**Hand-over note: visit to the flying clubs and technical colleges**

They want a self-build quadcopter kit with its own autopilot and satellite positioning. Students will build it, tune it, crash it and mend it. We expect 5,000 kits a year.

**What it must do**
- 450 mm class, measured between motor axes across the diagonal.
- Carry a 0.3 kg payload slung below, with 120 mm of free height. Take-off mass is 1.8 kg at most. The kit with battery, less propellers, weighs no more than 1.3 kg.
- With the largest propellers, full thrust of at least 1.6 times the weight at 1.8 kg.
- 20 minutes' flight on a charge without payload.
- Hold position and heading by itself. The pilot must see from the ground which way it faces.
- Motors stay dead until someone deliberately frees them.

**What it must fit**
- Their propellers: self-tightening, M6 thread in both hands, 203 to 254 mm.
- Their packs: cased, 11.1 V, 4,200 mAh, 46 x 23 x 136 mm, 300 g, XT60 plug. Changed in the field without tools.
- A carrying case 400 x 400 x 250 mm inside, propellers off.

**What it must survive**
- Landing at 4 g at full mass, and a 0.1 m drop onto its feet with the payload.
- A 10 N sideways knock at its highest point.
- Dry weather, sun, 0 to 40 °C.
- A broken corner must be replaceable without scrapping the rest.

**Who makes and builds it**
We are a model-aircraft maker with moulding, small metal turning and circuit boards in house. The toolroom allows one slide per mould at most. The builder has hex keys, a screwdriver and a soldering iron.

---

**What the numbers ask for**

The flying mass is 1,155 g of kit, about 50 g of propellers and 300 g of payload: 1,505 g. At the 1.8 kg limit the weight is 17.7 N, so the thrust target is 28 N. I design for 8 N from each rotor, 32 N in all. A 4 g landing puts 1.8 x 9.81 x 4 / 4 = 18 N on each foot. The 0.1 m drop gives each leg about 0.37 J to absorb.

**An X, so the pack can slide in**

The motors sit 225 mm from the centre, 318 mm apart along each side. The largest propellers then pass with 64 mm between tips. In a plus layout an arm root would stand in the battery's way. In an X the pack slides in from the front between two arms, with nearly 3 mm to spare on each side at the posts. Pack, foam pads and strap buckle take 29.5 mm of the 36 mm between the plates. Two hook-and-loop straps hold it, so no tool is needed.

**Four arms and two plates**

A one-piece frame would need a mould for a part 359 mm across, and one crash would scrap it. I use four identical arms between two 1.6 mm FR4 plates. Each arm carries its own post, so there are no loose spacers. Two arms are red and point forward, two are white, all from one mould.

The arm is glass-filled nylon, PA6-GF30. Its beam is 9.5 mm deep, with two 2.7 mm rails, a 2 mm spine and crossed ribs. At full thrust the stress where the root gusset ends is 8 N x 149 mm / 111 mm³, about 11 MPa, against about 100 for this material when moist. At 20,000 arms a year moulding is the natural process. It asks for 1° of draft and a parting line 1 mm under the top edge. The single slide forms the windows in the foot under the motor. Brass inserts are set hot, so the screws can be undone many times.

**Power without a loom**

Four controllers at 12 A peak draw 48 A. A wire loom would give the student a bundle of heavy joints to make and insulate. Instead the lower plate is a circuit board with 3 oz copper, plus on one face and minus on the other, and a pair of pads at each arm. The copper keeps clear of slots, posts and tabs. A bought 60 A power module feeds it and gives the autopilot 5.3 V.

**Tall legs that bend**

Standing on the feet under the motors would leave only 16 mm beneath the lower plate. Separate legs raise it to 141 mm. They are plain PA6, which bends to soak up a drop. With about 13 mm of give, 0.37 J peaks at 56 N. A payload on the rear tab moves the centre of mass 14 mm towards the rear feet, which stand 103 mm behind the middle. That puts 14 / 103, or 14%, more mass on the rear legs, and the weight adds 4 N while they bend: 56 x √1.14 + 4 = 64 N.

The weak place is the root. The leg levers about the plate's edge, 60 mm from the centre, while its screws stand at 55 mm. A 4 g landing pulls 18 x 85 / 5 / 2, about 150 N, on each screw. That is under the 300 N preload from 0.15 N m. The drop pulls about 540 N at the rear, so each screw sits between two gussets. The legs share the arms' lower screws.

The bay at the root has a web, like the bays below it. Left open, its two 3.2 mm walls would see 47 MPa in the corners at 64 N, against 45 for the nylon. About 64 x 76 / 11 / 44 = 10 MPa of that is plain pull and 64 x 18 / 4 / 23 = 13 MPa is each wall bending by itself; the corners double the sum. The web stops the second part. That leaves 64 x 85 / 10.3 / 44 = 12 MPa of pull at the inner end, so the corners see 47 x 12 / 23, about 25 MPa.

**The rotors**

Direct drive suits a propeller of this size, and a gearbox would add mass and wear. The motor is a 2212 outrunner of 920 rpm/V, which gives 0.0104 N m/A: 0.09 N m at 9 A steady and 0.12 N m at 12 A. Hover with the payload takes about 34 W at the shaft, or 0.06 N m at 5,500 rpm. The 20 A controllers leave room above the peak.

Lifting 8 N on a 254 mm disc takes 64 W ideally. The peak shaft power is 0.12 N m x 838 rad/s = 101 W. The propeller must therefore reach 64% efficiency, which is demanding.

Two 4 x 9 x 4 mm bearings carry the shaft. Thrust pulls the shaft up, and a clip and shim pass it to the lower bearing, which presses against its shoulder. Torque goes from ring to cap to propeller and never through the shaft. Two caps have right-hand studs and two left-hand, so drag tightens every propeller.

The wound stators, bearings and magnets are bought. We turn the bases, caps, rings and shafts.

**Keeping the sensors quiet**

The autopilot and its mount's upper plate, about 50 g, stand on four hollow silicone balls of about 1.2 N/mm each. That gives √(4,800 / 0.05) / 2π = 49 Hz, below the rotors' 80 to 135 Hz.

The compass needs distance from the battery leads. A pair 7.2 mm apart carrying 48 A makes about 20 µT straight above it at the autopilot's height, a large share of the earth's 50. At the top of a mast, 200 mm up, it makes under 2 µT. So the GPS and compass go on a 4 mm carbon rod.

A fixed mast would make the craft 356 mm tall, too much for the case. This one hinges at its foot and is locked by a sleeve nut. The GPS shells are ASA for sunlight.

**Leads**

Supply wires pass through an arch in each post to the lower plate. Phase wires run under the arm to bullet connectors, tied in place. Signal leads rise through slots in the top plate. The GPS cable winds loosely round the mast, so folding doesn't pull it.

**Building and mending**

1. Motors and controllers go on the arms.
2. Each arm is keyed and screwed to the top plate.
3. The frame is turned over. The controllers' supply wires are soldered to the lower plate, which then drops onto the arms' pegs. The legs go into its windows, and eight screws close the frame.
4. Mast, damped mount, autopilot, receiver and battery follow. Propellers go on last.

To change an arm, the builder removes its six screws, unplugs its signal lead and unsolders two wires. The other lower screws are slackened, so that the plates can part by the 2.4 mm of key and pegs. Two of the front left arm's screws also hold the mast. The receiver and safety switch are taped to the rear left arm and the buzzer to the rear right, so they must be moved to the new arm. One inner screw of each arm lies under the autopilot, which must first be peeled off its foam pads. I accept that for a compact centre, and the kit's box must hold a spare pair of pads, which the parts list still lacks.

**Check against the brief**

- *450 mm diagonal, M6 propellers, given pack, changed without tools:* met, though the middle strap's buckle lies under the top plate and is reached from the side.
- *Kit mass 1.3 kg:* met by estimate, 1,155 g. Take-off with payload is 1,505 g, under 1.8 kg.
- *Payload and 120 mm:* met, 141 mm under the rear tab, whose two slots take M3 screws. Hung there, 0.3 kg moves the centre of mass 14 mm aft, so the rear rotors carry about 9% more.
- *Thrust 1.6 times weight:* 32 / 17.7 = 1.8 if each rotor reaches 8 N, or about 1.7 with the payload on the rear tab, where the rear rotors reach their limit first. To be tested.
- *20 minutes:* hover at 1.2 kg needs about 58 W ideally, say 115 W from the pack. With 85% of 46.6 Wh used that is about 20 minutes on the largest propellers, with no margin. To be tested; if it falls short, the frame must lose mass. With the payload, expect about 15.
- *Holds position and heading:* the boards are drawn, but not their sensors or software, which must be settled and then tested in flight. Arm colours show the front.
- *Motors dead until freed:* specified, to be proved on the bench without propellers. The autopilot blocks the outputs until the safety switch is held. That puts a hand about 25 mm from the largest propeller's sweep, so the autopilot is also set to keep the motors stopped until the pilot arms them from the transmitter with the throttle closed. Pulling the XT60 isolates the power.
- *4 g landing:* met by calculation for a level landing on all four feet. With the payload aft the rear feet take 20 N. By proportion with the drop, their legs' gussets see 33 x 20 / 64 = 10 MPa, against 45. If the nylon creeps and the screws lose half their preload, the joints begin to open, but they still hold.
- *0.1 m drop:* not yet shown, with a drop test to be done before release. At 64 N the rear legs see about 25 MPa at the root and 540 x 4 / 65 = 33 MPa in the gussets beside the screws, against 45 for the nylon. The gusset figure leaves out the sharp corner at the leg, where a factor of 45 / 33 = 1.4 uses up the strength. That corner needs a radius, and its stress and the inserts' hold at 540 N must be worked out first. A stiffer leg also lands harder, but the web at the root takes less than 0.5 mm from the 13 mm of give, which adds at most 2% to the force.
- *10 N knock:* to be tested. At the top of the GPS it puts 10 x 150 / 6.3 = 238 MPa on the rod, against 1,000 or more for pultruded carbon, and about 110 MPa on the aluminium stem, against 240. The weak spot is the foam tape under the GPS, which sees about 10 x 15 / 480 = 0.3 MPa of tension at its edge. It must become a 30 mm disc, which fits the dish and sees 10 x 15 / 2,650 = 0.06 MPa.
- *Carrying case:* met, about 359 x 374 mm and 220 mm high with the mast folded forward. Folded aft it stays within 359 mm, but comes down on the receiver's and safety switch's leads.
- *Dry weather, sun, 0 to 40 °C:* controller temperature at 12 A is to be tested. The autopilot's ABS case will dull in the sun sooner than the ASA, so it must change to ASA too.
- *Broken corner replaceable:* met, with the autopilot lifted as described.
- *One slide per mould, 5,000 a year:* met. The arm needs one for its foot windows and the leg one for its screw holes; the case shells need none.
- *Builder's tools:* met if motors, boards and inserts leave us assembled. Hex keys fit all the frame's screws, and the iron joins the supply wires.

design.py (build123d, millimetres) builds the pieces and their assembly, and ends with product, the parts list, where each made piece names the folder of its shop programs. Part 1 of 3:

FILE: design.py
"""Quadcopter kit, 450 mm X layout. Forward is -y, between the red arms; the craft's left is +x."""
import functools
import math

from build123d import *


# ---- Layout
DIAGONAL = 450
R_MOTOR = DIAGONAL / 2
ARMS = {1: 225, 2: 45, 3: 315, 4: 135}  # motor number: direction of its arm; 1 and 2 turn anticlockwise
RED, WHITE = (1, 3), (2, 4)
PLATE = 1.6
Z_DECK = 143  # upper face of the lower plate
POST = 36  # between the plates
SEAT = 1.5  # the top plate's seat stands over the arm
LEG_H = Z_DECK - PLATE
Z_SEAT = Z_DECK + POST
Z_TOP = Z_SEAT + PLATE
Z_ARM = Z_SEAT - SEAT
DRAFT = 1
LEAN = math.tan(math.radians(DRAFT))
POST_SCREW = (55, 11)  # along and across the arm
TONGUE_SCREW = (35, 8)
FRAME_HOLE = 2.7
INSERT_D, INSERT_L, POST_INSERT_L = 3.5, 4, 5.7  # the long ones take the legs' screws
KNURL_TEETH, KNURL_ROOT = 24, 3.1  # two bands of opposed slant, drawn straight
INSERT_HOLE, INSERT_RELIEF = INSERT_D - 0.3, 1  # as moulded: the hot knurl melts its way in
PEG_AT, PEG_D, PEG_HOLE, PILOT_H, PILOT_WALL, PILOT_PLAY = (52.7, 8.3), 1.8, 2, 1.2, 1.4, 0.2  # arms and legs locate in the plates

# ---- Arm: x runs out from the craft's centre, z = 0 is its upper face
ARM_EDGE = 1  # rounded edges; the mould parts under the upper one
ARM_DEPTH = 9.5
TONGUE_X, TONGUE_HALF, TONGUE_R, TONGUE_T = 29, 12.5, 7, 4.4
TONGUE_EYE = (42.5, 14, 12)  # centre, length, width
POST_X0, POST_X1 = 51, 60
ROOT_X, ROOT_HALF = 61, 15.2
WAIST_X, WAIST_HALF = 125, 12
NECK_X = 217
GUSSET_X, GUSSET_Z = 76, -23
TAPER_X0, TAPER_X1 = 186, 208  # the beam thins into the pad
ARCH_HALF, ARCH_Z = 6.7, -17
ROOT_WALL, ROOT_SKIN = 3, 2.8
RAIL, SPINE, RIB, POCKET_R = 2.7, 2, 1.8, 0.8
TRUSS_X, TRUSS_PITCH, TRUSS_BAYS, TRUSS_END = 67, 30, 4, 206
PAD_R, PAD_T, PAD_BORE = 20.4, 4.8, 9  # an M3 x 8 enters the motor 3.2 and stays 0.9 under its winding
MOTOR_PAIRS = (16, 19)  # standard 16 x 19 cross of M3 screws
MOTOR_HOLES = [(s * d / 2 * math.sqrt(0.5), s * k * d / 2 * math.sqrt(0.5)) for d, k in zip(MOTOR_PAIRS, (1, -1)) for s in (1, -1)]
MOTOR_HOLE = 3.3
LOBE = [(6, 0), (17.5, 11), (17.5, -11)]
LOBE_R, LOBE_DEPTH = 3, 1.5
FOOT = [(205.5, -3), (207.5, -52), (221, -52), (242, -3)]
FOOT_WINDOWS = [[(210.3, -6), (211.3, -30.5), (227.5, -26), (236, -6)], [(211.5, -35), (212, -47.7), (218.2, -47.7), (224, -33.5)]]
FOOT_EYE = (224.8, -30.5, 1.8)
FOOT_T, FOOT_TIP_T = 4.4, 3.2

# ---- Leg: x runs out from the craft's centre, z = 0 is the floor
LEG_OUTER = [(64.5, LEG_H + 1), (103, 122), (112.5, 112.5), (148, 1)]  # straight to the knee, then arcs
FLANGE_L, FLANGE_W, FLANGE_T = 11, 30, 4
HEEL_X = POST_SCREW[0] - FLANGE_L / 2
LEG_INNER, LEG_RAKE = [(141, 1), (119, 80), (97, 107.5), (59, 128), (HEEL_X, 133)], 98  # arcs, from the foot up
LEG_WIDE, LEG_NARROW = 14, 9.5
LEG_WALL, LEG_ROOT_WALL, LEG_ROOF = 2.2, 3.2, 4.2  # the root carries the most
LEG_RIBS = [(139, 41, 12), (126, 75, 27), (103, 112, 46), (81, 126, 62)]  # x, z, slope
SOLE_X, SOLE_L, SOLE_W, SOLE_T = 145.5, 12, 13, 2.5
GUSSET_T, GUSSET_DEPTH = 2.3, 8.3  # a gusset on each side of each screw, which pulls 540 N after a drop of 0.1 m
WASHER_D, WASHER_T = 6, 0.5  # ISO 7089

# ---- Plates
TOP_WAIST = 48
TOP_BORE = 27
TOP_SLOTS = [(23.5, 28, 10), (38.8, 28, 5.5)]  # distance from the centre, length, width
TOP_ARM_SLOT = (46.5, 19, 9)
TOP_EYES, TOP_EYE_D = (22.5, 32.3), 3
LOW_HALF, LOW_SHOULDER, TAB_HALF, TAB_ROOT, TAB_END, TAB_CHAMFER = 58.5, 26.5, 27, 58, 89, 4
STRAP_SLOT = (17, 69, 31, 4)  # x, y, length, width
END_WINDOW = (44.5, 32, 12)  # distance from the centre, length, width
SIDE_WINDOW = (42, 32, 12)
ARM_WINDOW = (51, 10, 10)
MID_SLOTS, MID_SLOT_W = [(0, 38), (9, 27), (-9, 27)], 3.5
OUT_PAD = (41, 4.2)  # controller pads, along and across the arm
IN_PAD = (30, 6)  # battery pads

# ---- Motor 2212, 920 rpm/V: z = 0 is its mounting face
BELL_D, RING_WALL, RING_Z0, RING_Z1 = 27.6, 1, 4.2, 19.8
BASE_D, BASE_T, BASE_CHAMFER = 26.6, 3.6, 1.2
TUBE_D, TUBE_TOP, TUBE_BORE, TUBE_SHOULDER_D = 10.96, 20.4, 7.5, 12
BASE_NOTCH, BASE_NOTCHES = (7.4, 7, 1.6), 4  # inner radius, width, corner; air enters by them, and the phase wires leave by one
BEARING_BORE, BEARING_D, BEARING_W, BEARING_RING = 4, 9, 4, 5.6  # 684ZZ
BALL_D, BALL_CIRCLE = 1.3, 6.5
BEARING_ZS, BEARING_SEAT = (0, TUBE_TOP - BEARING_W), BEARING_D - 0.01  # N7 seats
STATOR_D, STATOR_BORE, STACK, STACK_Z, TEETH = 22, 11, 12, 5.7, 12
COIL_R0, COIL_R1, COIL_W, COIL_END, TOOTH_W = 7.1, 9.9, 3.6, 1.6, 1.6
MAGNETS, MAGNET_T, MAGNET_W = 14, 1.5, 4.4
SHIM_D, SHIM_T = 6, 0.5
WAVES, WAVE_T, WAVE_H, WAVE_FREE = 2, 0.1, 0.5, 0.8  # the wave washer preloads the bearings with 3 N, and takes up 0.15 either way
CAP_UNDER, CAP_TOP, CAP_CHAMFER = TUBE_TOP + WAVE_H, 22.8, 0.7
SPIGOT_D, SPIGOT_Z, CAP_BORE = BELL_D - 2 * RING_WALL + 0.07, STACK_Z + STACK, 23  # 0.07 press in the ring
COMB_Z, COMB_SLOT = SPIGOT_Z - 1.2, MAGNET_W + 0.1  # teeth on the spigot space the magnets
COLLAR_D, COLLAR_TOP, FLARE_D, FLARE_H = 8.5, 26.5, 11, 1.2
STUD_D, STUD_PITCH, STUD_TOP, RELIEF_D, RELIEF_L = 6, 1, 37.5, 4.7, 1.6  # M6 propeller stud
VENTS, VENT_W, VENT_R, VENT_FLOOR = 6, 4.4, 8.6, 20.6
SHAFT_D, SHAFT_Z0, SHAFT_Z1 = BEARING_BORE, -2.2, 25.4
JOURNAL_D = SHAFT_D - 0.008  # ground to g6: it slides through the bearings by hand
SHAFT_HOLE, SHAFT_LEAD = SHAFT_D - 0.04, (0.25, 1)  # pressed home on the hole's flat floor; its tapered end clears what the reamer leaves
CLIP_GROOVE, CLIP_D, CLIP_T = 3.2, 7, 0.6
GROOVE_W = CLIP_T + 0.05

# ---- Speed controller: x along the arm, z = 0 is the board's underside
ESC_X, ESC_L, ESC_W = 101, 38, 22
SLEEVE_X0, SLEEVE_X1, SLEEVE_H, SLEEVE_T, SLEEVE_R, SLEEVE_PINCH = -26, 22, 8, 0.4, 2.6, 1.2
ESC_Z = -ARM_DEPTH - SLEEVE_H / 2 - PLATE / 2
CAN_D, CAN_L, CAN_LEGS = 6.3, 11, 2.5
ESC_SUPPLY_PAD, ESC_PHASE_PAD, ESC_SIGNAL_PAD = (-16, 7), (16, 7), (-17, 7.5)
FET, FET_X, PHASE_YS = (3.3, 1.1), 8, (-ESC_PHASE_PAD[1], 0, ESC_PHASE_PAD[1])  # PowerPAK 1212-8, three on each face
GAP_PAD, SPREADER, SPREADER_END = (17, 17.5, 0.7), (24, 17.5, 1), 12.5  # they lead the transistors' heat to the sleeve, which is shrunk onto them
BULLET_X, BULLET_D, BULLET_L = 164, 5, 22
BULLETS = [(-4.9, -ARM_DEPTH - BULLET_D / 2), (0, -ARM_DEPTH - BULLET_D / 2 - 1.2), (4.9, -ARM_DEPTH - BULLET_D / 2)]  # across, height
TIE_W, TIE_T, TIE_HEAD = 2.5, 1, (4.6, 4.6, 3.6)
ESC_TIE_X, MID_TIE_X, RX_TIE_X, LEAD_TIE_X = 84.5, 104, 146, 169

# ---- Damped mount and autopilot
MOUNT_PAD, PILOT_PAD, PAD_PLAN, PAD_Y = 3, 2, (30, 14), 20
DAMPER_AT = (26.5, 38)
DAMPER_H, DAMPER_D, DAMPER_CAP, DAMPER_CAP_T = 6.8, 11, 9.6, 1.4
DAMPER_NECK, DAMPER_BORE, DAMPER_SEAT, DAMPER_HOLLOW = 7.6, 6, 8.4, 8
DAMPER_WALL, DAMPER_SHORE = 0.6, 30  # 1.2 N/mm each: the 50 g on them swing at 50 Hz, under the rotors' 80 to 135
MOUNT_EAR, MOUNT_BODY = 6, (40, 76)
MOUNT_WINDOW, MOUNT_NOTCH = (24, 22), 6
Z_MOUNT = Z_TOP + MOUNT_PAD
Z_TRAY = Z_MOUNT + PLATE + DAMPER_H
Z_PILOT, Y_PILOT = Z_TRAY + PLATE + PILOT_PAD, 2
CASE_W, CASE_L, CASE_H, CASE_R, CASE_WALL, CASE_SEAM = 49, 80, 16, 3.5, 1.5, 11
PILOT_BOARD, PILOT_BOARD_Z = (43, 74), CASE_SEAM - PLATE
CASE_SCREWS = [(x, y) for x in (-17.5, 17.5) for y in (-32, 32)]
CASE_SCREW_Z, CASE_SCREW_L, BOSS_D, PILOT_HOLE, SCREW_CLEAR, HEAD_CLEAR = 4.8, 9.5, 5.8, 1.7, 2.4, 4.6  # for 2.2 tapping screws
BOSS_PILOT, BOARD_HOLE, SEAT_T = 4.4, 4.8, 1.2  # each boss passes through the board into its post
SOCKET_PITCH, SOCKET_W, SOCKET_H, PLUG_H = 1.25, 3.4, 4.2, 5  # 1.25 mm wire-to-board series
SOCKETS = {"GPS": (6, 13, -24), "I2C": (4, 13, -15), "SWITCH": (3, 11, -6), "POWER": (6, 0, 1), "BUZZER": (2, -2, 9),
           "TELEM1": (6, -13, -24), "TELEM2": (6, -13, -15), "SERIAL4": (6, -13, -6), "SERIAL5": (6, -13, 3), "DEBUG": (4, 0, -6)}  # ways, x, y
PIN_PITCH, PIN, PIN_L, COLUMNS, HEADER_Y, HEADER_L = 2.54, 0.64, 6, 10, 34, 8  # servo pins, three rows
SERVO_PLUG_L, PLUG_GRIP = 14, 0.02  # plugs are this much tighter than their mates
SERVO_COLUMNS = {1: 0, 2: 1, 3: 2, 4: 3, "radio": 9}
CARD_SLOT, USB_Y, USB_SLOT, LAMP_AT, LAMP_D = (14, 1.9), 18, (11, 3.2), (0, -13), 3
SERVO_OPENING, SHUT_OFF = COLUMNS * PIN_PITCH + 0.8, 3  # the sides of the case's notches lean, where the mould's halves shut on each other
CARD_TAB, USB_TAB = (13.6, 1.2), (10, 2.2)  # the board's tabs bring card and USB mouth out to the walls

# ---- Mast and GPS: z = 0 is the top plate's upper face
MAST_ARM = 3
MAST_D, MAST_FOOT_T, MAST_EAR = 12, 2, 4.2
HINGE_Z, HINGE_FLAT, FORK_W = 6.5, 5, 4
FORK_D, FORK_Z0, FORK_Z1 = 9, 10.5, 14
FORK_TAPER, FORK_TAPER_H = 30, 1.5  # the nut draws a mast that leans 9 degrees upright
STEM_D, STEM_PITCH, STEM_Z0, STEM_Z1, TONGUE_D = 7, 1, 16.5, 25, 6
STEM_FLAT_Z, TONGUE_W, HINGE_HOLE = 15.5, FORK_W - 0.1, 2.6
NUT_SKIRT, NUT_CONE_Z, NUT_Z1, NUT_TOP_D, NUT_LIFT = 16, 20, 31, 7, 6
NUT_THREAD_Z, NUT_DRILL_Z, NUT_BORE = 25.5, 27.2, 4.3
ROD_D, ROD_L, ROD_Z, ROD_HOLE = 4, 140, 17.5, 4.05
DISH_D, DISH_T, DISH_CONE, DISH_NECK, DISH_H, DISH_DEPTH = 32, 2, 11, 6, 9, 7
DISH_Z = ROD_Z + ROD_L - DISH_DEPTH
TAPE = (20, 12, 1)
GPS_Z = DISH_Z + DISH_H + TAPE[2]
GPS_R, GPS_H, GPS_SEAM, GPS_WALL, GPS_FLOOR_R, GPS_CROWN_R = 26, 15, 6.5, 1.4, 17, 10
GPS_BOARD_D, GPS_BOARD_Z = 44, GPS_SEAM - PLATE
GPS_SCREW_R, GPS_SCREWS, GPS_SCREW_Z = 18.3, 3, 2.3
GPS_TURN, GPS_CABLE = -40, 3.6  # the cable leaves along the case's -x
GPS_PINCH = 0.3  # the two shells grip its jacket
PATCH = (25, 4)

# ---- Battery and equipment
PACK_W, PACK_H, PACK_R, PACK_Y0, PACK_NOSE, PACK_Y1, PACK_WALL = 46, 23, 3, -86, -56, 50, 1
STRAP_T, STRAP_W = 1.5, 20
STRAPS = [(-68, 2 * STRAP_SLOT[0] - STRAP_SLOT[3]), (0, 2 * MID_SLOTS[1][0] - MID_SLOT_W)]  # y, and the land between its slots
Z_PACK = Z_DECK + STRAP_T
GRIP, GRIP_Z = (35, 14), 10.5
CELL = (43, 128, 7)
BUCKLE_X, BUCKLE_SPAN, BUCKLE_D = -10, 12, 2
PACK_PAD_Y = 30  # straps and pads carry the pack level all the way in
MODULE = (21, 25, 10)
MODULE_X = LOW_HALF - MODULE[0] / 2
XT60, XT60_PITCH = (16, 15.6, 8.2), 7.2  # XT60 plug
BALANCE, BALANCE_PITCH, BALANCE_AT = (12.3, 7.5, 4.1), 2.5, (-18, 70)  # JST XH plug, four ways
RX_X, RX, RX_R, RX_BAY = 136, (47, 26, 15), 1.5, 7
BUZZER_X, BUZZER_D, BUZZER_H = 127, 29, 5.5
SWITCH_X, SWITCH = 73, (16, 8, 7)

LOW = (Align.CENTER, Align.CENTER, Align.MIN)
HIGH = (Align.CENTER, Align.CENTER, Align.MAX)


def turned(x, y, angle):
    c, s = math.cos(math.radians(angle)), math.sin(math.radians(angle))
    return x * c - y * s, x * s + y * c


def both_sides(*points):
    return [(x, s * y) for x, y in points for s in (1, -1)]


def eased(face, r):
    """The face with all its outside corners rounded."""
    return Face(face.outer_wire().offset_2d(-r, Kind.INTERSECTION).offset_2d(r))


def drafted(sketch, z0, z1, angle=DRAFT):
    """A prism of the sketch that has its size at z0 and narrows toward z1."""
    way = math.copysign(1, z1 - z0)
    prism = Solid.extrude(Pos(0, 0, z0) * sketch.face(), (0, 0, z1 - z0))
    sides = [f for f in prism.faces() if abs(f.normal_at().Z) < 0.5]
    return prism.draft(sides, Plane((0, 0, z0), z_dir=(0, 0, way)), angle)


def round_the_frame(*points):
    return [turned(x, y, a) for a in ARMS.values() for x, y in both_sides(*points)]


# ---------------------------------------------------------------- Arm
NECK_HALF = math.sqrt(PAD_R**2 - (R_MOTOR - NECK_X) ** 2)


def arm_half_width(x):
    """Half the beam's width: an arc from the root through the waist to the pad."""
    arc = Edge.make_three_point_arc((ROOT_X, ROOT_HALF), (WAIST_X, WAIST_HALF), (NECK_X, NECK_HALF))
    return arc.arc_center.Y - math.sqrt(arc.radius**2 - (x - arc.arc_center.X) ** 2)


@functools.cache
def arm_plan():
    with BuildSketch() as plan:
        with BuildLine():
            Polyline((ROOT_X, -ROOT_HALF), (POST_X0, -ROOT_HALF), (POST_X0 - 3, -TONGUE_HALF), (TONGUE_X, -TONGUE_HALF),
                     (TONGUE_X, TONGUE_HALF), (POST_X0 - 3, TONGUE_HALF), (POST_X0, ROOT_HALF), (ROOT_X, ROOT_HALF))
            for s in (1, -1):
                ThreePointArc((ROOT_X, s * ROOT_HALF), (WAIST_X, s * WAIST_HALF), (NECK_X, s * NECK_HALF))
            ThreePointArc((NECK_X, NECK_HALF), (R_MOTOR + PAD_R, 0), (NECK_X, -NECK_HALF))
        make_face()
        fillet(plan.vertices().group_by(Axis.X)[0], TONGUE_R)
        for x, r in ((POST_X0 - 3, 2), (POST_X0, 2.5), (ROOT_X, 10), (NECK_X, 20)):
            fillet([v for v in plan.vertices() if abs(v.X - x) < 1e-3], r)
    return plan.sketch


def between_rails(rail, x0, x1):
    with BuildSketch() as room:
        with BuildLine():
            for s in (1, -1):
                ThreePointArc(*[(x, s * (arm_half_width(x) - rail)) for x in (x0, (x0 + x1) / 2, x1)])
            for x in (x0, x1):
                Line(*both_sides((x, arm_half_width(x) - rail)))
        make_face()
    return room.sketch


def truss_pockets():
    room = between_rails(RAIL, TRUSS_X, TRUSS_END)
    nodes = [TRUSS_X + k * TRUSS_PITCH / 2 for k in range(2 * TRUSS_BAYS + 1)] + [TRUSS_END + 1]
    zigzag = [(x, (arm_half_width(x) - RAIL / 2) * (k % 2)) for k, x in enumerate(nodes)]
    with BuildSketch() as pockets:
        add(room)
        Rectangle(2 * R_MOTOR, SPINE, mode=Mode.SUBTRACT)
        for (x0, y0), (x1, y1) in zip(zigzag, zigzag[1:]):
            for s in (1, -1):
                with Locations(((x0 + x1) / 2, s * (y0 + y1) / 2)):
                    Rectangle(math.hypot(x1 - x0, y1 - y0), RIB, rotation=s * math.degrees(math.atan2(y1 - y0, x1 - x0)), mode=Mode.SUBTRACT)
    return [eased(f, POCKET_R) for f in pockets.faces()]


def foot_windows(reach):
    """The foot's windows, drawn from -y, as far as reach to that side."""
    with BuildSketch() as windows:
        for corners in FOOT_WINDOWS:
            Polygon(*corners, align=None)
        fillet(windows.vertices(), 1.8)
        with Locations(FOOT_EYE[:2]):
            Circle(FOOT_EYE[2] / 2)
    grown = (reach - FOOT_T) * LEAN
    return [Rot(90, 0, 0) * drafted(Face(f.outer_wire().offset_2d(grown)) if grown else f, reach, -FOOT_T) for f in windows.faces()]


@functools.cache
def make_arm():
    plan, sole, tongue = arm_plan(), SEAT - POST, SEAT - TONGUE_T
    relief, pockets, windows = between_rails(RAIL - 0.6, POST_X1 - 0.5, GUSSET_X + 4), truss_pockets(), foot_windows(FOOT_T)
    with BuildSketch() as seat:
        add(offset(plan, -ARM_EDGE, mode=Mode.PRIVATE))
        Rectangle(2 * (ROOT_X - 0.6), 2 * PAD_R, mode=Mode.INTERSECT)
    with BuildSketch() as key:
        with Locations((TOP_ARM_SLOT[0], 0)):
            for inset, mode in ((PILOT_PLAY, Mode.ADD), (PILOT_PLAY + PILOT_WALL, Mode.SUBTRACT)):
                SlotOverall(TOP_ARM_SLOT[1] - 2 * inset, TOP_ARM_SLOT[2] - 2 * inset, mode=mode)
        Rectangle(2 * POST_X0, 2 * PAD_R, mode=Mode.SUBTRACT)
    with BuildSketch() as lobe:
        Polygon(*LOBE, align=None)
        fillet(lobe.vertices(), LOBE_R)
    with BuildPart() as foot:
        with BuildSketch(Plane.XZ) as side:
            Polygon(*FOOT, align=None)
            fillet(side.vertices().group_by(Axis.Y)[0], 3.5)
        extrude(amount=FOOT_T, both=True)
        with BuildSketch(Plane.YZ):
            Polygon((-FOOT_T / 2, FOOT[0][1]), (-FOOT_TIP_T / 2, FOOT[1][1] - 1), (FOOT_TIP_T / 2, FOOT[1][1] - 1), (FOOT_T / 2, FOOT[0][1]), align=None)
        extrude(amount=DIAGONAL, mode=Mode.INTERSECT)
        add(windows, mode=Mode.SUBTRACT)
    with BuildPart() as arm:
        # beam, post and pad, drafted from the parting
        add(drafted(plan, -ARM_EDGE, 0))
        fillet(arm.edges().group_by(Axis.Z)[-1], 0.9 * ARM_EDGE)
        add(drafted(plan, -ARM_EDGE, sole - 1))
        with BuildSketch(Plane.XZ) as under:
            with BuildLine():
                Polyline((POST_X1, GUSSET_Z), (POST_X1 - 0.6, sole), (POST_X0 + 0.6, sole), (POST_X0, tongue), (0, tongue), (0, -2 * POST),
                         (DIAGONAL, -2 * POST), (DIAGONAL, -PAD_T), (TAPER_X1, -PAD_T), (TAPER_X0, -ARM_DEPTH), (GUSSET_X, -ARM_DEPTH))
                TangentArc((GUSSET_X, -ARM_DEPTH), (POST_X1, GUSSET_Z), tangent=(-1, 0))
            make_face()
            for x, r in ((POST_X0, 2), (TAPER_X0, 40), (TAPER_X1, 20)):
                fillet([v for v in under.vertices() if abs(v.X - x) < 1e-3], r)
        extrude(amount=2 * PAD_R, both=True, mode=Mode.SUBTRACT)
        fillet([e for e in arm.edges() if abs(e.center().Z + PAD_T) < 1e-3 and e.center().X > NECK_X], ARM_EDGE)  # runs on under the beam
        # seat for the top plate
        add(drafted(seat.sketch, -0.5, SEAT, 3))
        # the post is cored from below, and arched for the wires
        add(drafted(relief, sole - 1, -ARM_DEPTH), mode=Mode.SUBTRACT)
        with BuildSketch(Plane.XY.offset(sole)):
            with Locations((POST_X0 + ROOT_WALL, 0)):
                RectangleRounded(POST_X1 - POST_X0, 2 * ARCH_HALF - 0.6, 1.2, align=(Align.MIN, Align.CENTER))
        extrude(amount=-sole - ROOT_SKIN + 0.4, taper=DRAFT, mode=Mode.SUBTRACT)
        with BuildSketch(Plane.XY.offset(-ARM_DEPTH - 1)):
            with Locations((POST_X1, 0)):
                RectangleRounded(TRUSS_X - POST_X1 - RIB, 2 * (ROOT_HALF - RAIL) - 1, 1, align=(Align.MIN, Align.CENTER))
        extrude(amount=ARM_DEPTH + 1 - ROOT_SKIN, taper=DRAFT, mode=Mode.SUBTRACT)
        with BuildSketch(Plane.YZ.offset(POST_X0 - 2)) as arch:
            Polygon((-ARCH_HALF, ARCH_Z), (-ARCH_HALF - 0.4, sole - 1), (ARCH_HALF + 0.4, sole - 1), (ARCH_HALF, ARCH_Z), align=None)
            fillet(arch.vertices().group_by(Axis.Y)[-1], 5)
        extrude(amount=POST_X1 - POST_X0 + 5, mode=Mode.SUBTRACT)
        with BuildSketch(Plane.XY.offset(-ARM_DEPTH)):
            with Locations((TONGUE_EYE[0], 0)):
                SlotOverall(*TONGUE_EYE[1:])
        extrude(amount=ARM_DEPTH + SEAT + 1, taper=DRAFT, mode=Mode.SUBTRACT)
        # truss
        add([drafted(pocket, -ARM_DEPTH - 0.5, 0.5) for pocket in pockets], mode=Mode.SUBTRACT)
        add(foot.part)
        # motor pad: two open and two blind lobes, screw holes, relief for the shaft
        with Locations((R_MOTOR, 0, 0)):
            with PolarLocations(0, 2, 90):
                add(drafted(lobe.sketch, -PAD_T - 1, 1), mode=Mode.SUBTRACT)
            with PolarLocations(0, 2):
                add(drafted(lobe.sketch, 0.5, -LOBE_DEPTH, 5), mode=Mode.SUBTRACT)
            Cone(PAD_BORE / 2, PAD_BORE / 2 + 0.15, PAD_T + 3, align=HIGH, mode=Mode.SUBTRACT)
            with Locations(*MOTOR_HOLES):
                Cylinder(MOTOR_HOLE / 2, PAD_T + 0.1, align=HIGH, mode=Mode.SUBTRACT)
        # a key for the top plate's slot, and pegs for the lower plate
        add(drafted(key.sketch, SEAT, SEAT + PILOT_H, 12))
        with Locations(*[(x, y, sole) for x, y in both_sides(PEG_AT)]):
            Cone(PEG_D / 2 - 0.25, PEG_D / 2, PILOT_H, align=HIGH)
        # holes for the inserts; those in the post core it from both ends
        with Locations(*[(x, y, SEAT) for x, y in both_sides(TONGUE_SCREW)]):
            Cylinder(INSERT_HOLE / 2, TONGUE_T + 0.1, align=HIGH, mode=Mode.SUBTRACT)
        for z, flip, length in ((SEAT, 0, INSERT_L), (sole, 180, POST_INSERT_L)):
            with Locations(*[Pos(x, y, z) * Rot(flip, 0, 0) for x, y in both_sides(POST_SCREW)]):
                Cylinder(INSERT_HOLE / 2, length + INSERT_RELIEF, align=HIGH, mode=Mode.SUBTRACT)
                Cone(1.25, 1.5, POST / 2 - 1, align=HIGH, mode=Mode.SUBTRACT)
    return arm.part


# ---------------------------------------------------------------- Leg
def leg_ear():
    """Half the flange: a channel whose floor takes the washer and whose sides are the gussets."""
    root, tip, floor = LEG_WIDE / 2 - 0.5, FLANGE_W / 2, LEG_H - FLANGE_T
    with BuildSketch() as plan:
        with Locations((POST_SCREW[0], LEG_H)):
            Rectangle(FLANGE_L, 2 * GUSSET_DEPTH + 2)
    with BuildPart() as ear:
        add(drafted(plan.sketch, 0, tip))
        with BuildSketch(Plane.YZ):
            Polygon((LEG_H + 1, root), (LEG_H + 1, tip), (floor - 1, tip), (LEG_H - GUSSET_DEPTH, root + 2), (LEG_H - GUSSET_DEPTH, root), align=None)
        extrude(amount=R_MOTOR, mode=Mode.INTERSECT)
        with BuildSketch(Plane.XZ.offset(-floor)) as channel:
            half = FLANGE_L / 2 - GUSSET_T
            with Locations((POST_SCREW[0], 0)):
                Polygon((-half, root), (half, root), (half + 0.15, tip + 1), (-half - 0.15, tip + 1), align=None)
        extrude(amount=GUSSET_DEPTH, mode=Mode.SUBTRACT)
    return ear.part


@functools.cache
def make_leg():
    """Built lying on its side, as it is moulded: x out from the centre, y up from the floor, z across."""
    with BuildSketch() as side:
        with BuildLine():
            edge = Line(*LEG_OUTER[:2])
            for end in LEG_OUTER[2:]:
                edge = TangentArc(edge @ 1, end, tangent=edge % 1)
            way = turned(1, 0, LEG_RAKE)
            for start, end in zip(LEG_INNER, LEG_INNER[1:]):
                way = TangentArc(start, end, tangent=way) % 1
            Line(LEG_OUTER[-1], LEG_INNER[0])
            Polyline(LEG_INNER[-1], (HEEL_X, LEG_OUTER[0][1]), LEG_OUTER[0])
        make_face()
    with BuildSketch() as bays:
        add(offset(side.sketch, -LEG_WALL, mode=Mode.PRIVATE))
        with Locations((SOLE_X, 0)):
            Rectangle(2 * SOLE_L, 2 * (SOLE_T + 1.5), mode=Mode.SUBTRACT)
        for x, y, slope in LEG_RIBS:
            with Locations((x, y)):
                Rectangle(26, LEG_WALL, rotation=slope, mode=Mode.SUBTRACT)
    *webbed, root = bays.faces().sort_by(Axis.Y)
    with BuildSketch() as eyes:
        add(Face(root.outer_wire().offset_2d(LEG_WALL - LEG_ROOT_WALL, Kind.INTERSECTION)))
        with Locations((POST_SCREW[0], LEG_H)):
            Rectangle(R_MOTOR, 2 * LEG_ROOF, mode=Mode.SUBTRACT)
        with Locations((HEEL_X + FLANGE_L, LEG_H)):  # the outer gussets meet in a rib
            Rectangle(GUSSET_T, LEG_H, align=(Align.MAX, Align.CENTER), mode=Mode.SUBTRACT)
    heel, eye = eyes.faces().sort_by(Axis.X)
    pockets = [eased(f, 0.6) for f in (*webbed, heel)] + [eased(eye, 1.5)]
    with BuildSketch() as pilot:  # enters the outer end of the lower plate's window
        with Locations((ARM_WINDOW[0], 0)):
            RectangleRounded(ARM_WINDOW[2] - 2 * PILOT_PLAY, ARM_WINDOW[1] - 2 * PILOT_PLAY, 2)
            RectangleRounded(ARM_WINDOW[2] - 2 * (PILOT_PLAY + PILOT_WALL), ARM_WINDOW[1] - 2 * (PILOT_PLAY + PILOT_WALL), 0.6, mode=Mode.SUBTRACT)
        Rectangle(2 * HEEL_X + 2, FLANGE_W, mode=Mode.SUBTRACT)
    with BuildPart() as leg:
        add(drafted(side.sketch, 0, LEG_WIDE / 2 + 0.5))
        with BuildSketch(Plane.YZ):
            Polygon((0, 0), (LEG_H + 2, 0), (LEG_H + 2, LEG_WIDE / 2), (0, LEG_NARROW / 2), align=None)
        extrude(amount=R_MOTOR, mode=Mode.INTERSECT)
        for pocket in pockets:  # ribbed on both sides of a web
            add(drafted(pocket, LEG_WIDE / 2 + 0.2, LEG_WALL / 2), mode=Mode.SUBTRACT)
        with BuildSketch():
            with Locations((SOLE_X, SOLE_T / 2)):
                RectangleRounded(SOLE_L, SOLE_T, 0.6)
        extrude(amount=SOLE_W / 2, taper=DRAFT)
        add(leg_ear())
        split(bisect_by=Plane.XZ.offset(-LEG_H))
        with Locations(Pos(POST_SCREW[0], LEG_H, POST_SCREW[1]) * Rot(90, 0, 0)):
            Cylinder(FRAME_HOLE / 2, 2 * FLANGE_T + 1, mode=Mode.SUBTRACT)
        mirror(about=Plane.XY)
        add(Pos(0, LEG_H, 0) * Rot(-90, 0, 0) * drafted(pilot.sketch, 0, PILOT_H, 12))
    return leg.part


# ---------------------------------------------------------------- Plates
@functools.cache
def make_top_plate():
    corner = turned(ROOT_X, ROOT_HALF, -45)
    with BuildPart() as plate:
        with BuildSketch() as plan:
            with BuildLine():
                for a in range(0, 360, 90):
                    ThreePointArc(turned(*corner, a), turned(TOP_WAIST, 0, a), turned(corner[0], -corner[1], a))
                    Line(turned(corner[0], -corner[1], a), turned(*corner, a + 90))
            make_face()
            fillet(plan.vertices(), 2)
            Circle(TOP_BORE / 2, mode=Mode.SUBTRACT)
            for r, length, width in TOP_SLOTS:
                with PolarLocations(r, 4):
                    SlotOverall(length, width, rotation=90, mode=Mode.SUBTRACT)
            with PolarLocations(TOP_ARM_SLOT[0], 4, 45):
                SlotOverall(*TOP_ARM_SLOT[1:], mode=Mode.SUBTRACT)
            for r, start in zip(TOP_EYES, (45, 0)):
                with PolarLocations(r, 4, start):
                    Circle(TOP_EYE_D / 2, mode=Mode.SUBTRACT)
            with Locations(*round_the_frame(POST_SCREW, TONGUE_SCREW)):
                Circle(FRAME_HOLE / 2, mode=Mode.SUBTRACT)
        extrude(amount=PLATE)
    return plate.part


@functools.cache
def make_lower_plate():
    quarter = [(LOW_HALF, LOW_SHOULDER), (TAB_HALF, TAB_ROOT), (TAB_HALF, TAB_END - TAB_CHAMFER), (TAB_HALF - TAB_CHAMFER, TAB_END)]
    half = quarter + [(-x, y) for x, y in reversed(quarter)]
    with BuildPart() as plate:
        with BuildSketch() as plan:
            Polygon(*half, *[(-x, -y) for x, y in half], align=None)
            fillet(plan.vertices(), 3)
            with GridLocations(2 * STRAP_SLOT[0], 2 * STRAP_SLOT[1], 2, 2):
                SlotOverall(*STRAP_SLOT[2:], rotation=90, mode=Mode.SUBTRACT)
            for (r, length, width), start, count in ((END_WINDOW, 90, 2), (SIDE_WINDOW, 0, 2), (ARM_WINDOW, 45, 4)):
                with PolarLocations(r, count, start):
                    RectangleRounded(width, length, 2, mode=Mode.SUBTRACT)
            for x, length in MID_SLOTS:
                with Locations((x, 0)):
                    SlotOverall(length, MID_SLOT_W, rotation=90, mode=Mode.SUBTRACT)
            with Locations(*round_the_frame(POST_SCREW)):
                Circle(FRAME_HOLE / 2, mode=Mode.SUBTRACT)
            with Locations(*round_the_frame(PEG_AT)):
                Circle(PEG_HOLE / 2, mode=Mode.SUBTRACT)
        extrude(amount=PLATE)
    return plate.part


# ---------------------------------------------------------------- Motor
def revolved(*profile):
    with BuildPart() as body:
        with BuildSketch(Plane.XZ):
            Polygon(*profile, align=None)
        revolve(axis=Axis.Z)
    return body.part


BASE_OUTSIDE = [(BASE_D / 2 - BASE_CHAMFER, 0), (BASE_D / 2, BASE_CHAMFER), (BASE_D / 2, BASE_T), (TUBE_SHOULDER_D / 2, BASE_T),
                (TUBE_SHOULDER_D / 2, STACK_Z), (TUBE_D / 2, STACK_Z), (TUBE_D / 2, TUBE_TOP - 0.3), (TUBE_D / 2 - 0.3, TUBE_TOP)]


@functools.cache
def make_motor_base():
    seat, bore, lead = BEARING_SEAT / 2, TUBE_BORE / 2, 0.3
    with BuildPart() as base:
        with BuildSketch(Plane.XZ):  # a bearing seat in each end of the tube
            Polygon(*BASE_OUTSIDE, (seat + lead, TUBE_TOP), (seat, TUBE_TOP - lead), (seat, BEARING_ZS[1]), (bore, BEARING_ZS[1]),
                    (bore, BEARING_W), (seat, BEARING_W), (seat, lead), (seat + lead, 0), align=None)
        revolve(axis=Axis.Z)
        with BuildSketch():
            with PolarLocations(BASE_NOTCH[0], BASE_NOTCHES):
                RectangleRounded(BASE_D / 2, *BASE_NOTCH[1:], align=(Align.MIN, Align.CENTER))
            with Locations(*MOTOR_HOLES):
                Circle(3 / 2)  # M3
        extrude(amount=BASE_T, mode=Mode.SUBTRACT)
    return base.part


@functools.cache
def make_stator():
    with BuildPart() as core:
        with BuildSketch(Plane.XY.offset(STACK_Z)):
            Circle(STATOR_D / 2)
            Circle(COIL_R1 + 0.3, mode=Mode.SUBTRACT)
            with PolarLocations(STATOR_D / 2, TEETH, 180 / TEETH):
                Rectangle(2, 1.3, mode=Mode.SUBTRACT)
            with PolarLocations((COIL_R0 + COIL_R1) / 2, TEETH):
                Rectangle(COIL_R1 - COIL_R0 + 1, TOOTH_W)
            Circle(COIL_R0 - 0.2)
            Circle(STATOR_BORE / 2, mode=Mode.SUBTRACT)
        extrude(amount=STACK)
    return core.part


@functools.cache
def make_winding():
    with BuildPart() as coil:
        with BuildSketch(Plane.YZ.offset(COIL_R0)):
            with Locations((0, STACK_Z + STACK / 2)):
                RectangleRounded(COIL_W, STACK + 2 * COIL_END, 1.5)
                Rectangle(TOOTH_W, STACK, mode=Mode.SUBTRACT)
        extrude(amount=COIL_R1 - COIL_R0)
    with BuildPart() as winding:
        with PolarLocations(0, TEETH):
            add(coil.part)
        with BuildSketch(Plane.XY.offset(STACK_Z - COIL_END + 0.2)):  # the links from coil to coil
            Circle(COIL_R0 + 0.6)
            Circle(TUBE_SHOULDER_D / 2 + 0.3, mode=Mode.SUBTRACT)
        extrude(amount=1)
        with Locations((-BASE_NOTCH[0] - 1.4, 0, 0.4)):  # the three phase ends, tinned and sleeved
            Box(1.6, BASE_NOTCH[1] - 1.4, STACK_Z - COIL_END, align=LOW)
    return winding.part


@functools.cache
def make_rotor_ring():
    outer, inner = BELL_D / 2, BELL_D / 2 - RING_WALL
    return revolved((inner, RING_Z0), (outer - 0.3, RING_Z0), (outer, RING_Z0 + 0.3), (outer, RING_Z1 - 0.2), (outer - 0.2, RING_Z1), (inner + 0.3, RING_Z1), (inner, RING_Z1 - 0.3))


@functools.cache
def make_magnet():
    back = BELL_D / 2 - RING_WALL - 0.02
    with BuildPart() as magnet:
        with BuildSketch(Plane.XY.offset(STACK_Z)):
            Circle(back)
            Circle(back - MAGNET_T, mode=Mode.SUBTRACT)
            Rectangle(BELL_D, MAGNET_W, align=(Align.MIN, Align.CENTER), mode=Mode.INTERSECT)
        extrude(amount=STACK)
    return magnet.part


CAP_OUTSIDE = [(BELL_D / 2, CAP_TOP - CAP_CHAMFER), (BELL_D / 2 - CAP_CHAMFER, CAP_TOP), (FLARE_D / 2, CAP_TOP), (COLLAR_D / 2, CAP_TOP + FLARE_H), (COLLAR_D / 2, COLLAR_TOP)]
CAP_SPIGOT = [(SPIGOT_D / 2 - 0.3, COMB_Z), (SPIGOT_D / 2, COMB_Z + 0.3), (SPIGOT_D / 2, RING_Z1), (BELL_D / 2, RING_Z1)]


@functools.cache
def make_bell_cap():
    with BuildPart() as cap:
        with BuildSketch(Plane.XZ):
            Polygon((0, SHAFT_Z1), (SHAFT_HOLE / 2, SHAFT_Z1), (SHAFT_HOLE / 2, CAP_UNDER + 0.3), (SHAFT_HOLE / 2 + 0.3, CAP_UNDER), (CAP_BORE / 2, CAP_UNDER),
                    (CAP_BORE / 2, COMB_Z), *CAP_SPIGOT, *CAP_OUTSIDE, (RELIEF_D / 2, COLLAR_TOP), (RELIEF_D / 2, COLLAR_TOP + RELIEF_L),
                    (STUD_D / 2, COLLAR_TOP + RELIEF_L), (STUD_D / 2, STUD_TOP - 0.7), (STUD_D / 2 - 0.7, STUD_TOP), (0, STUD_TOP), align=None)
        revolve(axis=Axis.Z)
        with BuildSketch(Plane.XY.offset(VENT_FLOOR)):  # cooling vents run out through the rim
            with PolarLocations(VENT_R + 4, VENTS):
                SlotCenterToCenter(8, VENT_W)
        extrude(amount=CAP_TOP - VENT_FLOOR, mode=Mode.SUBTRACT)
        with BuildSketch(Plane.XY.offset(COMB_Z)):  # a seat for each magnet
            with PolarLocations(SPIGOT_D / 2, MAGNETS):
                Rectangle(COMB_SLOT, COMB_SLOT)
        extrude(amount=SPIGOT_Z - COMB_Z, mode=Mode.SUBTRACT)
    return cap.part


@functools.cache
def make_shaft():
    r, groove = JOURNAL_D / 2, CLIP_GROOVE / 2
    return revolved((0, SHAFT_Z0), (r - 0.3, SHAFT_Z0), (r, SHAFT_Z0 + 0.3), (r, -SHIM_T - GROOVE_W), (groove, -SHIM_T - GROOVE_W), (groove, -SHIM_T), (r, -SHIM_T),
                    (r, SHAFT_Z1 - SHAFT_LEAD[1]), (r - SHAFT_LEAD[0], SHAFT_Z1), (0, SHAFT_Z1))


# ---------------------------------------------------------------- Standard parts
def ring(bore, outer, height):
    with BuildPart() as part:
        with BuildSketch():
            Circle(outer / 2)
            Circle(bore / 2, mode=Mode.SUBTRACT)
        extrude(amount=height)
    return part.part


def make_bearing_inner():
    with BuildPart() as inner:
        add(ring(BEARING_BORE, BEARING_RING, BEARING_W))
        with Locations((0, 0, BEARING_W / 2)):  # the raceway
            Torus(BALL_CIRCLE / 2, BALL_D / 2 + 0.02, mode=Mode.SUBTRACT)
    return inner.part


def make_bearing_outer():
    with BuildPart() as outer:
        add(ring(BEARING_RING + 0.1, BEARING_D, BEARING_W))
        with Locations((0, 0, BEARING_W / 2)):  # the balls, as one ring
            Torus(BALL_CIRCLE / 2, BALL_D / 2)
        for z in (0, BEARING_W):  # the shields lie below the faces
            with Locations((0, 0, z)):
                Cylinder(BEARING_D / 2 - 0.8, 0.6, mode=Mode.SUBTRACT)
    return outer.part


def make_shim():
    return ring(SHAFT_D + 0.06, SHIM_D, SHIM_T)


def make_wave_washer():
    rise = (WAVE_H - WAVE_T) / 2
    rims = [Edge.make_spline([(*turned(d / 2, 0, a), rise + rise * math.cos(math.radians(WAVES * a))) for a in range(0, 360, 15)], periodic=True) for d in (SHAFT_D + 0.1, SHIM_D)]
    with BuildPart() as washer:
        extrude(Face.make_surface_from_curves(*rims), amount=WAVE_T, dir=(0, 0, 1))
    return washer.part


def make_clip():
    with BuildPart() as clip:
        add(ring(CLIP_GROOVE, CLIP_D, CLIP_T))
        with Locations((CLIP_D / 2, 0)):
            Box(CLIP_D, 0.85 * CLIP_GROOVE, 3 * CLIP_T, mode=Mode.SUBTRACT)
    return clip.part


def make_insert(length):
    with BuildPart() as insert:
        with BuildSketch():
            Polygon(*[turned((INSERT_D, KNURL_ROOT)[k % 2] / 2, 0, k * 180 / KNURL_TEETH) for k in range(2 * KNURL_TEETH)], align=None)
            Circle(2.5 / 2, mode=Mode.SUBTRACT)
        extrude(amount=-length)
    return insert.part


def make_leg_washer():
    return ring(FRAME_HOLE, WASHER_D, WASHER_T)


def make_cap_screw(d, length):
    head, key = {2.5: (4.5, 2), 3: (5.5, 2.5)}[d]
    with BuildPart() as screw:
        Cylinder(head / 2, d, align=LOW)
        Cylinder(d / 2, length, align=HIGH)
        chamfer(screw.edges().group_by(Axis.Z)[0], 0.12 * d)
        chamfer(screw.edges().group_by(Axis.Z)[-1], 0.09 * d)
        with BuildSketch(Plane.XY.offset(d)):
            RegularPolygon(key / 2, 6, major_radius=False)
        extrude(amount=-0.55 * d, mode=Mode.SUBTRACT)
    return screw.part


def make_tapping_screw():
    with BuildPart() as screw:
        add(revolved((0, -CASE_SCREW_L), (0.2, -CASE_SCREW_L), (1.1, 1.76 - CASE_SCREW_L), (1.1, 0), (2.1, 0), (2.1, 1.06), (1.4, 1.83), (0, 1.83)))
        with Locations((0, 0, 1.83)):
            for turn in (0, 90):
                Box(2.2, 0.5, 2, rotation=(0, 0, turn), mode=Mode.SUBTRACT)
    return screw.part


def slab(length, width, height, r):
    with BuildPart() as part:
        with BuildSketch():
            RectangleRounded(length, width, r)
        extrude(amount=height)
    return part.part


def make_tape():
    return slab(*TAPE, 1)


# ---------------------------------------------------------------- Speed controller and ties
@functools.cache
def make_controller_board():
    return slab(ESC_L, ESC_W, PLATE, 1.5)


def make_transistor():
    with BuildPart() as transistor:
        Box(FET[0], FET[0], FET[1], align=LOW)
    return transistor.part


def make_gap_pad():
    return slab(*GAP_PAD, 1)


def make_heat_spreader():
    return slab(*SPREADER, 2)


def make_controller_sleeve():
    """Heat-shrink, tight on the board's edges and the heat spreaders, and drawn in past the board's ends."""
    ends = ((SLEEVE_X0, SLEEVE_PINCH), (1 - ESC_L / 2, 0), (ESC_L / 2 - 1, 0), (SLEEVE_X1, SLEEVE_PINCH))
    with BuildPart() as sleeve:
        for wall, mode in ((0, Mode.ADD), (SLEEVE_T, Mode.SUBTRACT)):
            for x, pinch in ends:
                with BuildSketch(Plane.YZ.offset(x)):
                    with Locations((0, PLATE / 2)):
                        RectangleRounded(ESC_W + 2 * (SLEEVE_T - wall - pinch), SLEEVE_H - 2 * wall, SLEEVE_R - wall)
            loft(ruled=True, mode=mode)
    return sleeve.part


def make_capacitor():  # lies off the board's end, its legs on two pads
    with BuildPart() as can:
        with BuildSketch(Plane.YZ.offset(-ESC_L / 2 - 0.5)):
            with Locations((0, PLATE / 2)):
                Circle(CAN_D / 2)
        extrude(amount=-CAN_L)
        fillet(can.edges().filter_by(GeomType.CIRCLE), 0.5)
        with Locations(*[(x, y, PLATE) for x, y in both_sides((-ESC_L / 2 + 1.25, CAN_LEGS / 2))]):
            Box(4.5, 0.6, 0.5, align=LOW)
    return can.part


def make_bullet():  # pin and socket, mated, as one piece
    with BuildPart() as bullet:
        with BuildSketch(Plane.XZ):
            Polygon((0, -BULLET_L / 2), (1.4, -BULLET_L / 2), (BULLET_D / 2, 3 - BULLET_L / 2), (BULLET_D / 2, -0.3), (BULLET_D / 2 - 0.4, 0), (BULLET_D / 2, 0.3),
                    (BULLET_D / 2, BULLET_L / 2 - 3), (1.4, BULLET_L / 2), (0, BULLET_L / 2), align=None)
        revolve(axis=Axis.Z)
    return bullet.part


def make_tie(x, rounds, head):
    """A cable tie drawn tight at x. rounds: (y, z, radius) of each corner, down the +y side and up the other; head: (y, z) of its lock."""
    spans = []
    for (y0, z0, r0), (y1, z1, r1) in zip(rounds, rounds[1:] + rounds[:1]):
        out = math.degrees(math.atan2(z1 - z0, y1 - y0) + math.acos((r0 - r1) / math.hypot(y1 - y0, z1 - z0)))
        spans.append((Vector(y0, z0) + Vector(turned(r0, 0, out)), Vector(y1, z1) + Vector(turned(r1, 0, out))))
    with BuildSketch() as bundle:
        with BuildLine():
            for (start, end), (onward, _) in zip(spans, spans[1:] + spans[:1]):
                Line(start, end)
                TangentArc(end, onward, tangent=end - start)
        make_face()
    with BuildPart() as tie:
        with BuildSketch(Plane.YZ.offset(x)):
            add(offset(bundle.sketch, TIE_T, mode=Mode.PRIVATE))
        extrude(amount=TIE_W / 2, both=True)
        with Locations((x, *head)):
            add(slab(*TIE_HEAD, 1))
        with BuildSketch(Plane.YZ.offset(x)):
            add(bundle.sketch)
        extrude(amount=TIE_HEAD[0], both=True, mode=Mode.SUBTRACT)
    return tie.part


def all_round(rounds):
    return rounds + [(-y, z, r) for y, z, r in reversed(rounds) if y]


def arm_corners(x):
    half = max(arm_half_width(x + s * TIE_W / 2) for s in (1, -1))
    return [(half - 0.8, -0.8, 0.8), (half - 0.4, 0.1 - ARM_DEPTH, 0.3)]


def make_controller_tie(x):
    corners = arm_corners(x)
    return make_tie(x, all_round(corners + [(ESC_W / 2 + SLEEVE_T - SLEEVE_R, SLEEVE_R - ARM_DEPTH - SLEEVE_H, SLEEVE_R)]), (TIE_HEAD[1] - corners[0][0], 0))


def make_lead_tie():
    return make_tie(LEAD_TIE_X, all_round(arm_corners(LEAD_TIE_X) + [(*BULLETS[2], BULLET_D / 2), (*BULLETS[1], BULLET_D / 2)]), (0, BULLETS[1][1] - BULLET_D / 2 - TIE_HEAD[2]))


def make_receiver_tie():
    box = [(RX[1] / 2 - RX_R, TAPE[2] + z, RX_R) for z in (RX[2] - RX_R, RX_R)]
    return make_tie(RX_TIE_X, all_round(box + arm_corners(RX_TIE_X)[1:]), (9.5, -ARM_DEPTH - TIE_HEAD[2]))


def make_module_tie():  # round the power module and the lower plate's side rail
    side, top, rail, r = MODULE[0] / 2, MODULE[2], SIDE_WINDOW[0] + SIDE_WINDOW[2] / 2 - MODULE_X, 0.3
    under = -TAPE[2] - PLATE
    corners = [(side - 0.2, top - 0.2), (side - 0.2, under + 0.2), (rail + 0.1, under + 0.2), (0.2 - side, 0.2), (0.2 - side, top - 0.2)]
    return make_tie(0, [(y, z, r) for y, z in corners], (4, top))


# ---------------------------------------------------------------- Damped mount
@functools.cache
def make_mount_plate():
    with BuildPart() as plate:
        with BuildSketch() as plan:
            Rectangle(*MOUNT_BODY)
            for s in (1, -1):  # spokes out to the four ears
                with Locations((0, s * DAMPER_AT[1])):
                    SlotCenterToCenter(2 * DAMPER_AT[0], 2 * MOUNT_EAR)
                with Locations((0, s * (DAMPER_AT[1] + MOUNT_EAR))):
                    SlotOverall(MOUNT_BODY[0], MOUNT_EAR, mode=Mode.SUBTRACT)
            fillet([v for v in plan.vertices() if abs(abs(v.X) - MOUNT_BODY[0] / 2) < 1e-3 and abs(v.Y) > DAMPER_AT[1]], 2)
            with Locations(*[p for p in round_the_frame(TONGUE_SCREW) if abs(p[0]) < MOUNT_BODY[0] / 2]):  # the arms' screws come out past the plate
                Circle(MOUNT_NOTCH / 2, mode=Mode.SUBTRACT)
            RectangleRounded(*MOUNT_WINDOW, 4, mode=Mode.SUBTRACT)
            with GridLocations(2 * DAMPER_AT[0], 2 * DAMPER_AT[1], 2, 2):
                Circle(DAMPER_NECK / 2, mode=Mode.SUBTRACT)
        extrude(amount=PLATE)
    return plate.part

@functools.cache
def make_damper():
    """A hollow ball with a neck and a cap at each end; z = 0 is its middle."""
    neck, cap, bore, z = DAMPER_NECK / 2, DAMPER_CAP / 2, DAMPER_BORE / 2, DAMPER_H / 2
    top, seat, hollow = z + PLATE + DAMPER_CAP_T, DAMPER_SEAT / 2, (DAMPER_HOLLOW / 2, z - DAMPER_WALL)
    with BuildPart() as damper:
        with BuildSketch(Plane.XZ) as half:
            with BuildLine():
                Polyline((seat, z), (neck, z), (neck, z + PLATE), (cap, z + PLATE), (cap, top), (bore, top), (bore, z - DAMPER_WALL), hollow)
                Polyline((seat, -z), (neck, -z), (neck, -z - PLATE), (cap, -z - PLATE), (cap, -top), (bore, -top), (bore, DAMPER_WALL - z), (hollow[0], -hollow[1]))
                ThreePointArc((seat, z), (DAMPER_D / 2, 0), (seat, -z))
                ThreePointArc(hollow, (DAMPER_D / 2 - DAMPER_WALL, 0), (hollow[0], -hollow[1]))
            make_face()
            fillet([v for v in half.vertices() if abs(v.X - cap) < 1e-3], 0.6)
        revolve(axis=Axis.Z)
    return damper.part


def make_mount_pad():
    return slab(*PAD_PLAN, MOUNT_PAD, 2)


def make_autopilot_pad():
    return slab(*PAD_PLAN, PILOT_PAD, 2)


# ---------------------------------------------------------------- Autopilot: z = 0 is the case's underside
def socket_length(ways):
    return (ways - 1) * SOCKET_PITCH + 3


def screw_post(z_floor, z_seat, z_top):
    """A hollow post that takes a tapping screw's head; returns the post and its hole."""
    post = revolved((0, z_floor), (HEAD_CLEAR / 2 + 1.4, z_floor), (HEAD_CLEAR / 2 + 1.15, z_top), (0, z_top))
    hole = revolved((0, -1), (HEAD_CLEAR / 2 + 0.16, -1), (HEAD_CLEAR / 2, z_seat), (SCREW_CLEAR / 2, z_seat), (SCREW_CLEAR / 2, z_seat + SEAT_T),
                    (BOARD_HOLE / 2, z_seat + SEAT_T), (BOARD_HOLE / 2 + 0.1, z_top), (0, z_top))
    return post, hole


def screw_boss(z_seat, z_board, z_top):
    """A cover's boss: its shoulder clamps the board, its pilot locates board and tray; returns the boss and its hole."""
    tip = z_seat + SEAT_T + 0.4
    boss = revolved((0, tip), (BOSS_PILOT / 2 - 0.4, tip), (BOSS_PILOT / 2 - 0.08, tip + 0.3), (BOSS_PILOT / 2, z_board), (BOSS_D / 2, z_board), (BOSS_D / 2 + 0.1, z_top), (0, z_top))
    floor = z_seat + CASE_SCREW_L + 0.55
    return boss, revolved((0, z_seat), (PILOT_HOLE / 2 + 0.06, z_seat), (PILOT_HOLE / 2 - 0.06, floor), (0, floor))


def case_notch(plane, width, floor, mouth):
    """The room of a notch in the case's wall, from the plane outward; it widens from its floor to its mouth."""
    wide = width / 2 + abs(mouth - floor) * math.tan(math.radians(SHUT_OFF))
    with BuildPart() as notch:
        with BuildSketch(plane):
            Polygon((-width / 2, floor), (width / 2, floor), (wide, mouth), (-wide, mouth), align=None)
        extrude(amount=CASE_L / 2, dir=plane.z_dir)
    return notch.part


CARD_WALL, USB_WALL = Plane.XZ.offset(CASE_L / 2 - CASE_R), Plane((CASE_R - CASE_W / 2, USB_Y, 0), (0, -1, 0), (-1, 0, 0))
SERVO_WALL = Plane((0, CASE_L / 2 - CASE_R, 0), (-1, 0, 0), (0, 1, 0))


def tray_notches():  # for the servo plugs and the board's USB tab
    return [case_notch(SERVO_WALL, SERVO_OPENING, CASE_WALL, CASE_SEAM + 1), case_notch(USB_WALL, USB_SLOT[0], PILOT_BOARD_Z - 0.3, CASE_SEAM + 1)]


def cover_notches():
    return [case_notch(wall, width, CASE_SEAM + height, CASE_SEAM - 2) for wall, (width, height) in ((CARD_WALL, CARD_SLOT), (USB_WALL, USB_SLOT))]


@functools.cache
def make_case_tray():
    post, hole = screw_post(1, CASE_SCREW_Z, PILOT_BOARD_Z)
    notches = tray_notches()
    with BuildPart() as tray:
        with BuildSketch(Plane.XY.offset(CASE_SEAM)):
            RectangleRounded(CASE_W, CASE_L, CASE_R)
        extrude(amount=CASE_SEAM, dir=(0, 0, -1), taper=DRAFT)
        fillet(tray.edges().group_by(Axis.Z)[0], 1.2)
        with BuildSketch(Plane.XY.offset(CASE_SEAM)):
            RectangleRounded(CASE_W - 2 * CASE_WALL, CASE_L - 2 * CASE_WALL, CASE_R - CASE_WALL)
        extrude(amount=CASE_SEAM - CASE_WALL, dir=(0, 0, -1), taper=DRAFT, mode=Mode.SUBTRACT)
        fillet([e for e in tray.edges() if abs(e.center().Z - CASE_WALL) < 1e-3], 0.5)
        with Locations(*CASE_SCREWS):
            add(post)
            add(hole, mode=Mode.SUBTRACT)
        add(notches, mode=Mode.SUBTRACT)
    return tray.part


@functools.cache
def make_case_cover():
    lip, ceiling = 1, CASE_H - CASE_WALL
    inside = (CASE_W - 2 * CASE_WALL - 0.4, CASE_L - 2 * CASE_WALL - 0.4)
    boss, hole = screw_boss(CASE_SCREW_Z, CASE_SEAM, ceiling + 0.2)
    notches = cover_notches()
    with BuildPart() as cover:
        with BuildSketch(Plane.XY.offset(CASE_SEAM)):
            RectangleRounded(CASE_W, CASE_L, CASE_R)
        extrude(amount=CASE_H - CASE_SEAM, taper=DRAFT)
        fillet(cover.edges().group_by(Axis.Z)[-1], 1.2)
        with BuildSketch(Plane.XY.offset(CASE_SEAM)):  # the lip that locates it in the tray
            RectangleRounded(*inside, CASE_R - CASE_WALL)
        extrude(amount=1.2, dir=(0, 0, -1), taper=3)
        with BuildSketch(Plane.XY.offset(CASE_SEAM - 1.2)):
            RectangleRounded(inside[0] - 2 * lip, inside[1] - 2 * lip, 1)
        extrude(amount=ceiling - CASE_SEAM + 1.2, taper=DRAFT, mode=Mode.SUBTRACT)
        fillet([e for e in cover.edges() if abs(e.center().Z - ceiling) < 1e-3], 0.5)
        with Locations(*CASE_SCREWS):
            add(boss)
            add(hole, mode=Mode.SUBTRACT)
        with BuildSketch(Plane.XY.offset(ceiling - 0.5)):
            for ways, x, y in SOCKETS.values():
                with Locations((x, y)):
                    RectangleRounded(socket_length(ways) + 0.6, SOCKET_W + 0.6, 0.4)
            with Locations(LAMP_AT):
                Circle(LAMP_D / 2)
        extrude(amount=CASE_WALL + 1, mode=Mode.SUBTRACT)
        add(notches, mode=Mode.SUBTRACT)
    return cover.part


@functools.cache
def make_autopilot_board():
    with BuildPart() as board:
        with BuildSketch() as plan:
            Rectangle(*PILOT_BOARD)
            with Locations((0, -PILOT_BOARD[1] / 2)):
                Rectangle(CARD_TAB[0], 2 * CARD_TAB[1])
            with Locations((-PILOT_BOARD[0] / 2, USB_Y)):
                Rectangle(2 * USB_TAB[1], USB_TAB[0])
            fillet([v for v in plan.vertices() if abs(v.X) > CARD_TAB[0] and abs(v.Y) > PILOT_BOARD[1] / 2 - 1], 1.5)
            fillet([v for v in plan.vertices() if abs(v.X) < CARD_TAB[0] or abs(v.Y - USB_Y) < USB_TAB[0]], 0.5)
            with Locations(*CASE_SCREWS):
                Circle(BOARD_HOLE / 2, mode=Mode.SUBTRACT)
        extrude(amount=PLATE)
    return board.part


def make_socket(ways):
    with BuildPart() as socket:
        Box(socket_length(ways), SOCKET_W, SOCKET_H, align=LOW)
        with Locations((0, 0, 1)):
            Box(socket_length(ways) - 1.2, SOCKET_W - 1.2, SOCKET_H, align=LOW, mode=Mode.SUBTRACT)
            with Locations((0, SOCKET_W / 2)):  # the key
                Box(1, 1.4, SOCKET_H, align=LOW, mode=Mode.SUBTRACT)
    return socket.part


def make_plug(ways):
    with BuildPart() as plug:
        with Locations((0, 0, 1)):
            Box(socket_length(ways) - 1.2 + PLUG_GRIP, SOCKET_W - 1.2 + PLUG_GRIP, SOCKET_H - 1, align=LOW)
            with Locations((0, SOCKET_W / 2 - 0.4)):
                Box(0.9, 0.6, SOCKET_H - 1, align=LOW)
        with Locations((0, 0, SOCKET_H)):
            Box(socket_length(ways), SOCKET_W - 0.4, PLUG_H / 2, align=LOW)
    return plug.part


def pin_field(columns, pin=PIN):
    """Three rows of pins that point along +y from y = 0, about z = 0."""
    with BuildPart() as pins:
        with BuildSketch(Plane.XZ):
            with GridLocations(PIN_PITCH, PIN_PITCH, columns, 3):
                Rectangle(pin, pin)
        extrude(amount=-PIN_L)
    return pins.part


def make_servo_header():
    with BuildPart() as header:
        Box(COLUMNS * PIN_PITCH, HEADER_L, 3 * PIN_PITCH, align=(Align.CENTER, Align.MAX, Align.CENTER))
        add(pin_field(COLUMNS))
    return header.part
